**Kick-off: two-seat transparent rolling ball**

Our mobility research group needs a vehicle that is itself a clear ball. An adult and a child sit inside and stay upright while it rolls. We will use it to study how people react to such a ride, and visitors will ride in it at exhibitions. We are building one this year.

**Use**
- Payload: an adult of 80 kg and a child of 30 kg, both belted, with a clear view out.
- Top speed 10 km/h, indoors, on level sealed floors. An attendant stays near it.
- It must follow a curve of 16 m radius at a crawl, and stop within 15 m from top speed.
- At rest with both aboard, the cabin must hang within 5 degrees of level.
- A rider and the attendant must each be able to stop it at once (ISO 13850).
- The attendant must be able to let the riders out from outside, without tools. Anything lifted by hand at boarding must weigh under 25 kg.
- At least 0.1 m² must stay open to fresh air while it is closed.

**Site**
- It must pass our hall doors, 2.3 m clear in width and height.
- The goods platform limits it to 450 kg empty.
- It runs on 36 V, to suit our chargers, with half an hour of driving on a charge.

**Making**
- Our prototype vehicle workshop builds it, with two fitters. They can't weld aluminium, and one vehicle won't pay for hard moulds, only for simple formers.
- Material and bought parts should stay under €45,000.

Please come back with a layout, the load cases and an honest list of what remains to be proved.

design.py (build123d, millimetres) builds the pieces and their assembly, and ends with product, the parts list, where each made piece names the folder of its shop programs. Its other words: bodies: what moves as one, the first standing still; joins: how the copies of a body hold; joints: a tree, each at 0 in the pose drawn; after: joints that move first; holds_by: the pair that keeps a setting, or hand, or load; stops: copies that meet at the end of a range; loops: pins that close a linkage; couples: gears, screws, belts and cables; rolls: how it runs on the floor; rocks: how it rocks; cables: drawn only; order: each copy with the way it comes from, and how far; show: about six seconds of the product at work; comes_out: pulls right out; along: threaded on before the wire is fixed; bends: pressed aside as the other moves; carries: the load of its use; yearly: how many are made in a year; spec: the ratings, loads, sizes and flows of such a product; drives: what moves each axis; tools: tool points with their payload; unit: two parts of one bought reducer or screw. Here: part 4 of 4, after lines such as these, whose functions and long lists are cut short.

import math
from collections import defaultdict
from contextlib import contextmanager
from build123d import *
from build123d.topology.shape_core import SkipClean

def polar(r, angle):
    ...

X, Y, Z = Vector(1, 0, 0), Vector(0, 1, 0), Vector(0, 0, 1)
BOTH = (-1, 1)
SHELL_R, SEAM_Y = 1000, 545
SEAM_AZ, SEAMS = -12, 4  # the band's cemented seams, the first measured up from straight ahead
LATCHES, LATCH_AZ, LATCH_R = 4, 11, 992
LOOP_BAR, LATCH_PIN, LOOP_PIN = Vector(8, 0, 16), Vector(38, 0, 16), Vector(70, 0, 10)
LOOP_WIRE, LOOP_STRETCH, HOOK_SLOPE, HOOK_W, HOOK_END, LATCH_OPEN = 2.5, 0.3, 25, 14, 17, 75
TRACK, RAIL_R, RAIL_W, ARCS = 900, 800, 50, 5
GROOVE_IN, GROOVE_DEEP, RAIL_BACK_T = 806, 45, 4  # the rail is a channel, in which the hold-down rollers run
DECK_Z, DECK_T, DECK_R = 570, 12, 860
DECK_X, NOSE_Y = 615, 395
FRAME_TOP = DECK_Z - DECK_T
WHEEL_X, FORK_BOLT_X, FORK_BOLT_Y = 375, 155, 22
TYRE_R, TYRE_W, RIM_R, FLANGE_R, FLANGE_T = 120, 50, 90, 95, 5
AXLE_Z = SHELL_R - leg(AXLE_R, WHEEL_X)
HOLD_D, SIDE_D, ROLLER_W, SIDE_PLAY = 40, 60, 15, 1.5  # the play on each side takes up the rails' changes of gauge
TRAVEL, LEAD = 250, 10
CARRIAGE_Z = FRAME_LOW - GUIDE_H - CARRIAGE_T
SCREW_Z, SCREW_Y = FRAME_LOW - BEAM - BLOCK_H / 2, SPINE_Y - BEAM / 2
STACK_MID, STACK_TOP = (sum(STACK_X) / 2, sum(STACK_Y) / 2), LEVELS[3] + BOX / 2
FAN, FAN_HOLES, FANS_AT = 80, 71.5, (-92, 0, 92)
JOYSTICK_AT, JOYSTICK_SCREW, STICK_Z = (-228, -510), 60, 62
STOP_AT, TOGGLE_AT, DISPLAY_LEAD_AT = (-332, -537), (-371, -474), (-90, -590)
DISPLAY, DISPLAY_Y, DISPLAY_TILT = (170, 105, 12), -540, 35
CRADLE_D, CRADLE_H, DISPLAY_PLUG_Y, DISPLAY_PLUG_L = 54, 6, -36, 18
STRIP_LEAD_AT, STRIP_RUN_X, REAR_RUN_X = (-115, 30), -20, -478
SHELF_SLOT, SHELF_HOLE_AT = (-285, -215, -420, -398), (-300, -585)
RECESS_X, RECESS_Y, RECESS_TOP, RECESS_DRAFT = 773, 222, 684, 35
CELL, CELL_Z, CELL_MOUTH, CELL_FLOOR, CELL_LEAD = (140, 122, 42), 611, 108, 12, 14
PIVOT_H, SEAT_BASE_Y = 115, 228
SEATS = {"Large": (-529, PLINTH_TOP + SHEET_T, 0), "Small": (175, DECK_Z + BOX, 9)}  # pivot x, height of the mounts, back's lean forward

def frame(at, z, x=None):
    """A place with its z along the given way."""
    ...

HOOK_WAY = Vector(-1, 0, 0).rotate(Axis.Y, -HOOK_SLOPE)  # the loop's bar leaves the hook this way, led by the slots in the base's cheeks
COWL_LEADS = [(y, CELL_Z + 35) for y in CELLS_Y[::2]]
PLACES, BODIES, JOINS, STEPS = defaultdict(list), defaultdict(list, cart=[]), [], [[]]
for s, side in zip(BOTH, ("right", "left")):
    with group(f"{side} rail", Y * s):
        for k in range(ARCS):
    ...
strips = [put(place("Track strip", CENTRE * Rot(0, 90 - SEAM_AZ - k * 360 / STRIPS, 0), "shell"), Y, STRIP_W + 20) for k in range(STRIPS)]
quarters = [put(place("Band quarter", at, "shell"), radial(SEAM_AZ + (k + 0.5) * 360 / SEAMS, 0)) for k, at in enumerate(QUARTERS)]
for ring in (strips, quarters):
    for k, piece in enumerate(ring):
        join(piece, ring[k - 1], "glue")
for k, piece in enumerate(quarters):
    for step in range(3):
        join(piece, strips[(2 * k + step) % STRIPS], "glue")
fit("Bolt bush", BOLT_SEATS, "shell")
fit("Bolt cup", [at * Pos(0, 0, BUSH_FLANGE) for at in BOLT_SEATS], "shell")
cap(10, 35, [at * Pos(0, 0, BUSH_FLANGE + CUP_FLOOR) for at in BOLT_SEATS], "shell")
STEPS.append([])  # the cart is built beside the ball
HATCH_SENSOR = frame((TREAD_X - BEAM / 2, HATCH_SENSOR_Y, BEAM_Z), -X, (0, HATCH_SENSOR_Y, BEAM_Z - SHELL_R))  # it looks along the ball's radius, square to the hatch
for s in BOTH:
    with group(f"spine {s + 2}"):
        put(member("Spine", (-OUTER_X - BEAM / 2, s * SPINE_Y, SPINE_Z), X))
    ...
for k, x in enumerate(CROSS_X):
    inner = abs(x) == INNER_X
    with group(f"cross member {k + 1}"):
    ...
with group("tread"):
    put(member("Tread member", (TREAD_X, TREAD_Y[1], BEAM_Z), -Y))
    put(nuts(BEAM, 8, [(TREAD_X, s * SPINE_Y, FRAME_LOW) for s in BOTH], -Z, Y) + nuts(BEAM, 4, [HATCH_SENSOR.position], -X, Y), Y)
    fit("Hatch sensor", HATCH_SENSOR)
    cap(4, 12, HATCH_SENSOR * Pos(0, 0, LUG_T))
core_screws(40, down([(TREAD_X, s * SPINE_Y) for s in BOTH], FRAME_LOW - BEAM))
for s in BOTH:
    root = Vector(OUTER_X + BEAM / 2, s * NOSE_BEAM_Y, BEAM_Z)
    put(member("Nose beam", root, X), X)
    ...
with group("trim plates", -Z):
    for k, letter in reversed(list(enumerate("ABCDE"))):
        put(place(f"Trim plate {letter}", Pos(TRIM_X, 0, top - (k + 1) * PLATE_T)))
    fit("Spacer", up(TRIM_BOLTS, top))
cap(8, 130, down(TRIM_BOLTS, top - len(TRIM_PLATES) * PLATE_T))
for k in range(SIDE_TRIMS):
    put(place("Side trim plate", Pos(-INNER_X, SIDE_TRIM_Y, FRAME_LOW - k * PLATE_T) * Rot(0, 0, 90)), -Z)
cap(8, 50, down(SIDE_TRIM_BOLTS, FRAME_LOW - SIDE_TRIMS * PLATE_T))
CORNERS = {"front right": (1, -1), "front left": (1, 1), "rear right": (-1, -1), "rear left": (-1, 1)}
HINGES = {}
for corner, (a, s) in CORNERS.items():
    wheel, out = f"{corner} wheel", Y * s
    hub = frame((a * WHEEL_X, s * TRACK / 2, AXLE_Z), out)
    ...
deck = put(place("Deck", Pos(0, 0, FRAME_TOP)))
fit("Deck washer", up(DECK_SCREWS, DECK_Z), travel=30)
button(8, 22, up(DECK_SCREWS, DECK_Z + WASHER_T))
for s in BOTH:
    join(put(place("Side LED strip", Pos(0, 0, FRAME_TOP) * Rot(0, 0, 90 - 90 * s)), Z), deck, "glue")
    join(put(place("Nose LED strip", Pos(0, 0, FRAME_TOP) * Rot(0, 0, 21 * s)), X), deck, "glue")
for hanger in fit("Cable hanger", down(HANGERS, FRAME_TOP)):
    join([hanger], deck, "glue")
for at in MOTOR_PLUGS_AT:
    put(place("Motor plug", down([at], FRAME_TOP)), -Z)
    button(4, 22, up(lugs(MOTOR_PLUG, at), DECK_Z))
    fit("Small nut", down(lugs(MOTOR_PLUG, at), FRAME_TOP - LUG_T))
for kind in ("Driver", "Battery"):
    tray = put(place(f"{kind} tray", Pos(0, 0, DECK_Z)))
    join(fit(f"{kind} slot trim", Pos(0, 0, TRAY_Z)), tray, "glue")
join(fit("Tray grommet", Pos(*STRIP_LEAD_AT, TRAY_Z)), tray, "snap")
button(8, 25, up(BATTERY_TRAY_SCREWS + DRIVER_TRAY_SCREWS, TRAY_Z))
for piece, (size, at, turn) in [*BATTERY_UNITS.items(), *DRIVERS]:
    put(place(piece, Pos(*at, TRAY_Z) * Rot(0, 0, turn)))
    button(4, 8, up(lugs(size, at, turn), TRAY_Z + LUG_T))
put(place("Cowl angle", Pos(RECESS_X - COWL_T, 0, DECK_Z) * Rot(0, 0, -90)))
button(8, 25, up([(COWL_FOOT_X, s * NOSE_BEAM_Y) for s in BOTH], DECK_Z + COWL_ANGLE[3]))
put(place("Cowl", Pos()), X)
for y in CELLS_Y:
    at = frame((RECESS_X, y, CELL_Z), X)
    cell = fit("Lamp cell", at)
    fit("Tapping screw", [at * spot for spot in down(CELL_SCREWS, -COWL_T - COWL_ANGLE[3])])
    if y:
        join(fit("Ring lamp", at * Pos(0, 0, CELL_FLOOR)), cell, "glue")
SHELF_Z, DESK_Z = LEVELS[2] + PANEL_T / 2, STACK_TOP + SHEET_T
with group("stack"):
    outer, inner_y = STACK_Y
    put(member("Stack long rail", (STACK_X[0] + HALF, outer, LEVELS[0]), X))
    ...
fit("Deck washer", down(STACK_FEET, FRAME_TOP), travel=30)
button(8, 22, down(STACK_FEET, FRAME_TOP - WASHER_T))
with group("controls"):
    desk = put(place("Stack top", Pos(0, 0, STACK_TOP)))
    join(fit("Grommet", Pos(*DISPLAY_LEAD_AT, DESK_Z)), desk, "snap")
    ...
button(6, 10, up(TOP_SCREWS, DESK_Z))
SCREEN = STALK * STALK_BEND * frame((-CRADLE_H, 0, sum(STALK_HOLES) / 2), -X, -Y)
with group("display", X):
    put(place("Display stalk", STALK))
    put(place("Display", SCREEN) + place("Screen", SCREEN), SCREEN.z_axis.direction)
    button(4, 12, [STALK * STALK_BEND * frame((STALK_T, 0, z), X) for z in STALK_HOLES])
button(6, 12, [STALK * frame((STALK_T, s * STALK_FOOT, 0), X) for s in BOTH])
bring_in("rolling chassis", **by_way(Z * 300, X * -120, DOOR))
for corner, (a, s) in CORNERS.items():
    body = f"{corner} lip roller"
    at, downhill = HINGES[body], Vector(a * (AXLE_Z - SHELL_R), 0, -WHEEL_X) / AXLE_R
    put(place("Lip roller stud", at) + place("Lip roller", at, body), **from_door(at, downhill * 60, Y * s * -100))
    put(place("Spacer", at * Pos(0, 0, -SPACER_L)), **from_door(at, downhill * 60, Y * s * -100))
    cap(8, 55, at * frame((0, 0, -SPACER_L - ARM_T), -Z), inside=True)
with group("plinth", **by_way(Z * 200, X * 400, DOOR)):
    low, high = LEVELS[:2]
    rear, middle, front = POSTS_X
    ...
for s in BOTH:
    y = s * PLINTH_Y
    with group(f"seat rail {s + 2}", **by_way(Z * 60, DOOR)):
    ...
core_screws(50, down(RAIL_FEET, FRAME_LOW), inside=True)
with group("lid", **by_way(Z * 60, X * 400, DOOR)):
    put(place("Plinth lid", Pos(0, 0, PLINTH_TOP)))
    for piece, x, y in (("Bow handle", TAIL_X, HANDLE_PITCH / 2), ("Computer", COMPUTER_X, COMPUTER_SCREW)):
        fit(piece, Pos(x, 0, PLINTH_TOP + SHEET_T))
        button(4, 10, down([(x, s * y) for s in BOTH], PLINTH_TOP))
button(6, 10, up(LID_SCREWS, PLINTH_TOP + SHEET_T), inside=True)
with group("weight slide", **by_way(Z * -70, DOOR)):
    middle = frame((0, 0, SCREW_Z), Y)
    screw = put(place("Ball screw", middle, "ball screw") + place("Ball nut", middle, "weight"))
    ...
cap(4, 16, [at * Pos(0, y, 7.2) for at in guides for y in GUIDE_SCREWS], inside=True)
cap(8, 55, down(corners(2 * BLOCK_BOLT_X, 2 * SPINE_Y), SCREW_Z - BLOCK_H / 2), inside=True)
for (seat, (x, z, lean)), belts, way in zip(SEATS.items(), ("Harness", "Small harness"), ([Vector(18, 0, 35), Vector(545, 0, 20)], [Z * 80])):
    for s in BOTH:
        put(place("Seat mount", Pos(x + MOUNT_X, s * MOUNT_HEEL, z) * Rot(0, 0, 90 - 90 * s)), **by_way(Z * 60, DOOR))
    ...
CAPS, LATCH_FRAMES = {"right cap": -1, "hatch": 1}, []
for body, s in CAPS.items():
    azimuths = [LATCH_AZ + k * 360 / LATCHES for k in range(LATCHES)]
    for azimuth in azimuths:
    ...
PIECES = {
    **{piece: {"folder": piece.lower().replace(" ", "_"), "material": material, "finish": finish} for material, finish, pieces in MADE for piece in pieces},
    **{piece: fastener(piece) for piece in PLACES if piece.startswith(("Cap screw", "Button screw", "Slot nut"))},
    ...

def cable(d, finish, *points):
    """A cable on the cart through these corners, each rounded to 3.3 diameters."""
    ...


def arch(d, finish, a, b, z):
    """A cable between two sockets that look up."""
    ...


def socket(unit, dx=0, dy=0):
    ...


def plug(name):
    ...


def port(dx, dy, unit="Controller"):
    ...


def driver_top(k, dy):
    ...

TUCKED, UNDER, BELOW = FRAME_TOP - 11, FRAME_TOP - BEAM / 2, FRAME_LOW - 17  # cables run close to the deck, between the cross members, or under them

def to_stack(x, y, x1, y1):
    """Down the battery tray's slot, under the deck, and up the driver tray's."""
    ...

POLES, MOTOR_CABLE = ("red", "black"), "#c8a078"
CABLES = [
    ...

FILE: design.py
    cable(3, "yellow", plug("J2"), (*plug("J2")[:2], 855), (*STOP_AT, 855), (*STOP_AT, DESK_Z - 42)),
    cable(3, "red", plug("J6"), (*plug("J6")[:2], 880), (*TOGGLE_AT, 880), (*TOGGLE_AT, DESK_Z - 28)),
    arch(5, "yellow", plug("J7"), port(0, 0, "Safety relay"), 873),
    arch(4, "yellow", plug("J8"), port(0, 10, "Stop receiver"), 855),
    cable(3, "yellow", *[(HATCH_SENSOR * Pos(x, 0, 18)).position for x in (10, -30)], (STRIP_RUN_X, 680, UNDER), (STRIP_RUN_X, -300, UNDER), (-165, -400, UNDER),
          (-165, -400, 700), (-224, -408, 750), (-224, -408, 850), (*plug("J9")[:2], 850), plug("J9")),
    cable(3, "red", socket("Branch fuse", 5, 12), (-255, -43, 695), *to_stack(-325, -129, -280, -402), (-280, -402, 700), (-240, -408, 750), (-240, -408, 882),
          (*port(10, 48, "Safety relay")[:2], 882), port(10, 48, "Safety relay")),
    cable(4, "orange", port(10, 38, "Safety relay"), (*port(10, 38, "Safety relay")[:2], 888), (-232, -412, 888), (-232, -412, 690), (*driver_top(0, -45)[:2], 690), driver_top(0, -45)),
    *[arch(4, "orange", driver_top(k, -14 + 10 * (k % 2)), driver_top(k + 1, -14 + 10 * (k % 2)), 655) for k in range(4)],
    *[arch(4, colour, socket("Power block", -10, -8 + 10 * j), socket("Brake chopper", 0, -30 + 10 * j), 682) for j, colour in enumerate(POLES)],
    cable(4, "black", port(-30, -10), (-165, -510, 880), (*JOYSTICK_AT, 880), (*JOYSTICK_AT, DESK_Z)),
    cable(4, "black", port(15, -40), (-120, -540, 880), (*DISPLAY_LEAD_AT, 880), (*DISPLAY_LEAD_AT, 950),
          *[(SCREEN * Pos(DISPLAY[0] / 2 + DISPLAY_PLUG_L + out, DISPLAY_PLUG_Y - drop, DISPLAY[2] / 2)).position for out, drop in ((18, 40), (18, 0), (0, 0))]),
    *[cable(2, "black", plug("J5"), (*plug("J5")[:2], 850), (*SHELF_HOLE_AT, 850), (*SHELF_HOLE_AT, 750), (STACK_MID[0] + x, -590, 700), (STACK_MID[0] + x, -590, 645), (STACK_MID[0] + x, -604, 645)) for x in FANS_AT],
    *[cable(3, "black", socket("Converter", 20, 20 + 5 * k), (-165, 110 + 5 * k, 660), (-110, 148 + 4 * k, 620), (0, 148 + 4 * k, 620), (40, 148 + 4 * k, 573), (680, 148 + 4 * k, 573),
            (715, y, z), (RECESS_X + CELL_FLOOR, y, z)) for k, (y, z) in enumerate(COWL_LEADS)],
    *[cable(3, "white", socket("Converter", 20, -10 + 5 * s), (-165, 80 + 5 * s, 630), (-115, 30 + 3 * s, 630), (-115, 30 + 3 * s, TUCKED),
            (STRIP_RUN_X, s * 130, TUCKED), (STRIP_RUN_X, s * (DECK_R + 1), TUCKED), (STRIP_RUN_X, s * (DECK_R + 1), FRAME_TOP)) for s in BOTH],
    *[cable(2, "white", (DECK_X + 1, s * 408, FRAME_TOP), (DECK_X + 1, s * 408, TUCKED), (700, s * 375, TUCKED), (*polar(DECK_R + 1, s * 26), TUCKED), (*polar(DECK_R + 1, s * 26), FRAME_TOP)) for s in BOTH],
]


def hinge(name, on, at, **more):
    return {"name": name, "type": "hinge", "on": on, "moves": name, "at": list(at.position), "axis": list(at.z_axis.direction), **more}


def arc_under(a, s):
    """The rail arc on which that corner's wheel stands."""
    azimuth = math.degrees(math.atan2(AXLE_Z - SHELL_R, a * WHEEL_X))
    return f"Rail arc-{round((azimuth - SEAM_AZ) * ARCS / 360) % ARCS + 1 + ARCS * (s > 0)}"


RIDER_X = 250  # a sitter's centre of mass ahead of the recliner's pivot
# Drive: 4 x 12 N m x 800 / 120 = 320 N m at the shell. The controller keeps to 200 N m, which swings the cart 14 degrees and gives 0.28 m/s2;
#   the tyres grip 8 times that. 177 rpm at the wheels is 10 km/h. The brakes slip at 213 N m, so that they can't carry the cabin round:
#   it stops in 14 m from top speed, which is for a cleared floor, and in 2 m from 4 km/h.
# Steering: 24 kg moved by 250, in 0.8 s, leans the ball 4 degrees, for a curve of 14 m radius at a crawl, 31 m at 5 km/h and 82 m at 10 km/h.
# Track: the ball swings past its steady lean, so the strips reach 12 degrees to each side. The bare band bears no floor load: the controller must not let
#   repeated steering build up the swing.
# Trim is fixed: the cart hangs 3 degrees nose down when empty, 3 degrees nose up with adult and child, and 12 with the adult alone.
# It is for level floors. An attendant chocks it for boarding, carries the radio stop, and opens the latches through the hand holes.
# Axle nuts: 30 N m, so that their friction holds three times the motor's peak torque. The frame's M8 screws: 15 N m.
product = {
    "name": "Two-seat transparent rolling sphere",
    "yearly": 1,
    "pieces": PIECES,
    "bodies": dict(BODIES),
    "joins": JOINS,
    "joints": [
        {"name": "shell", "type": "hinge", "on": "cart", "moves": "shell", "at": [0, 0, SHELL_R], "axis": [0, 1, 0]},
        *[hinge(name, "cart", at if "side" in name else frame(at.position, Y)) for name, at in HINGES.items()],
        {"name": "steer", "type": "slide", "on": "cart", "moves": "weight", "at": [0, 0, CARRIAGE_Z], "axis": [0, 1, 0], "range": [-TRAVEL, TRAVEL]},
        hinge("ball screw", "cart", frame((0, 0, SCREW_Z), Y)),
        {"name": "joystick", "type": "ball", "on": "cart", "moves": "joystick", "at": [*JOYSTICK_AT, DESK_Z + STICK_Z], "axis": [0, 0, 1], "range": [-18, 18], "holds_by": ["Joystick base-1", "Joystick grip-1"]},
        # A cap is lifted off by hand, and all four of its latches hold it
        *[{"name": cap, "type": "slide", "on": "shell", "moves": cap, "at": [0, s * SEAM_Y, SHELL_R], "axis": [0, s, 0], "range": [0, 400], "comes_out": True,
           "after": {f"latch {k}": LATCH_OPEN for k, body, at in LATCH_FRAMES if body == cap}, "holds_by": [f"Latch {part}-{1 + LATCHES * (s > 0)}" for part in ("loop", "keeper")]}
          for cap, s in CAPS.items()],
        *[hinge(f"latch {k}", body, at * frame(LATCH_PIN, -Y), range=[0, LATCH_OPEN], holds_by=[f"Latch lever-{k}", f"Latch base-{k}"]) for k, body, at in LATCH_FRAMES],
        *[hinge(f"loop {k}", f"latch {k}", at * frame(LOOP_PIN, -Y)) for k, body, at in LATCH_FRAMES],
    ],
    "loops": [{"between": [body, f"loop {k}"], "type": "slot", "at": list((at * Pos(LOOP_BAR)).position), "axis": list(at.y_axis.direction),
               "along": list((at * frame(LOOP_BAR, HOOK_WAY, Y)).z_axis.direction)} for k, body, at in LATCH_FRAMES],
    "bends": [[f"Latch loop-{k}", f"Latch keeper-{k}"] for k, body, at in LATCH_FRAMES],
    "stops": [{"joint": "steer", "at": s * TRAVEL, "between": ["Carriage-1", f"Buffer-{k + 1}"]} for k, s in enumerate(BOTH)],
    "couples": [
        *[{"follows": f"{corner} {kind}", "drive": "shell", "ratio": ratio, "between": [f"{piece}-{k + 1}", arc_under(*signs)], "friction": True}
          for k, (corner, signs) in enumerate(CORNERS.items())  # tyres run inside the rail and turn with it; lip rollers run outside its lip
          for kind, piece, ratio in (("wheel", "Tyre", RAIL_R / TYRE_R), ("lip roller", "Lip roller", -2 * GROOVE_IN / HOLD_D))],
        {"follows": "ball screw", "drive": "steer", "ratio": -360 / LEAD, "between": ["Ball screw-1", "Ball nut-1"], "unit": True},
    ],
    "rolls": {"along": [1, 0, 0], "wheels": [["shell", *[name for name, in quarters]]], "driven_by": "shell"},
    "rocks": {"axis": [1, 0, 0], "centre": [0, 0, SHELL_R], "range": [-5, 5]},  # the steering weight leans the ball
    "drives": [
        *[{"joint": f"{corner} wheel", "by": [f"Stator-{k + 1}", f"Magnet ring-{k + 1}"], "rated": 12, "peak": 20, "speed": 1062, "brake": True} for k, corner in enumerate(CORNERS)],
        {"joint": "steer", "by": ["Servo-1", "Servo shaft-1"], "rated": 180, "peak": 500, "speed": 300, "brake": True},
    ],
    "tools": [{"on": f"Seat cushion-{k + 1}", "at": [x + RIDER_X, 0, z + PIVOT_H], "payload_kg": kg} for k, ((x, z, lean), kg) in enumerate(zip(SEATS.values(), (80, 30)))],
    "carries": [{"on": ["Seat pan-1"], "newtons": 800}, {"on": ["Seat pan-2"], "newtons": 300}],
    "cables": CABLES,
    "order": STEPS[0],
    "show": [{"light": True, "seconds": 0.5}, {"move": {"joystick.tilt": 12}, "seconds": 0.4}, {"move": {"shell": 200}, "seconds": 2.5}, {"move": {"shell": 360, "steer": TRAVEL, "rock": -4}, "seconds": 2.5},
             {"move": {"joystick.tilt": -12}, "seconds": 0.4}, {"move": {"shell": 0, "steer": 0, "rock": 0, "joystick.tilt": 0}, "seconds": 3}],
    "spec": {"size": [2 * SHELL_R] * 3, "grams": 344000, "volts": 36},
}
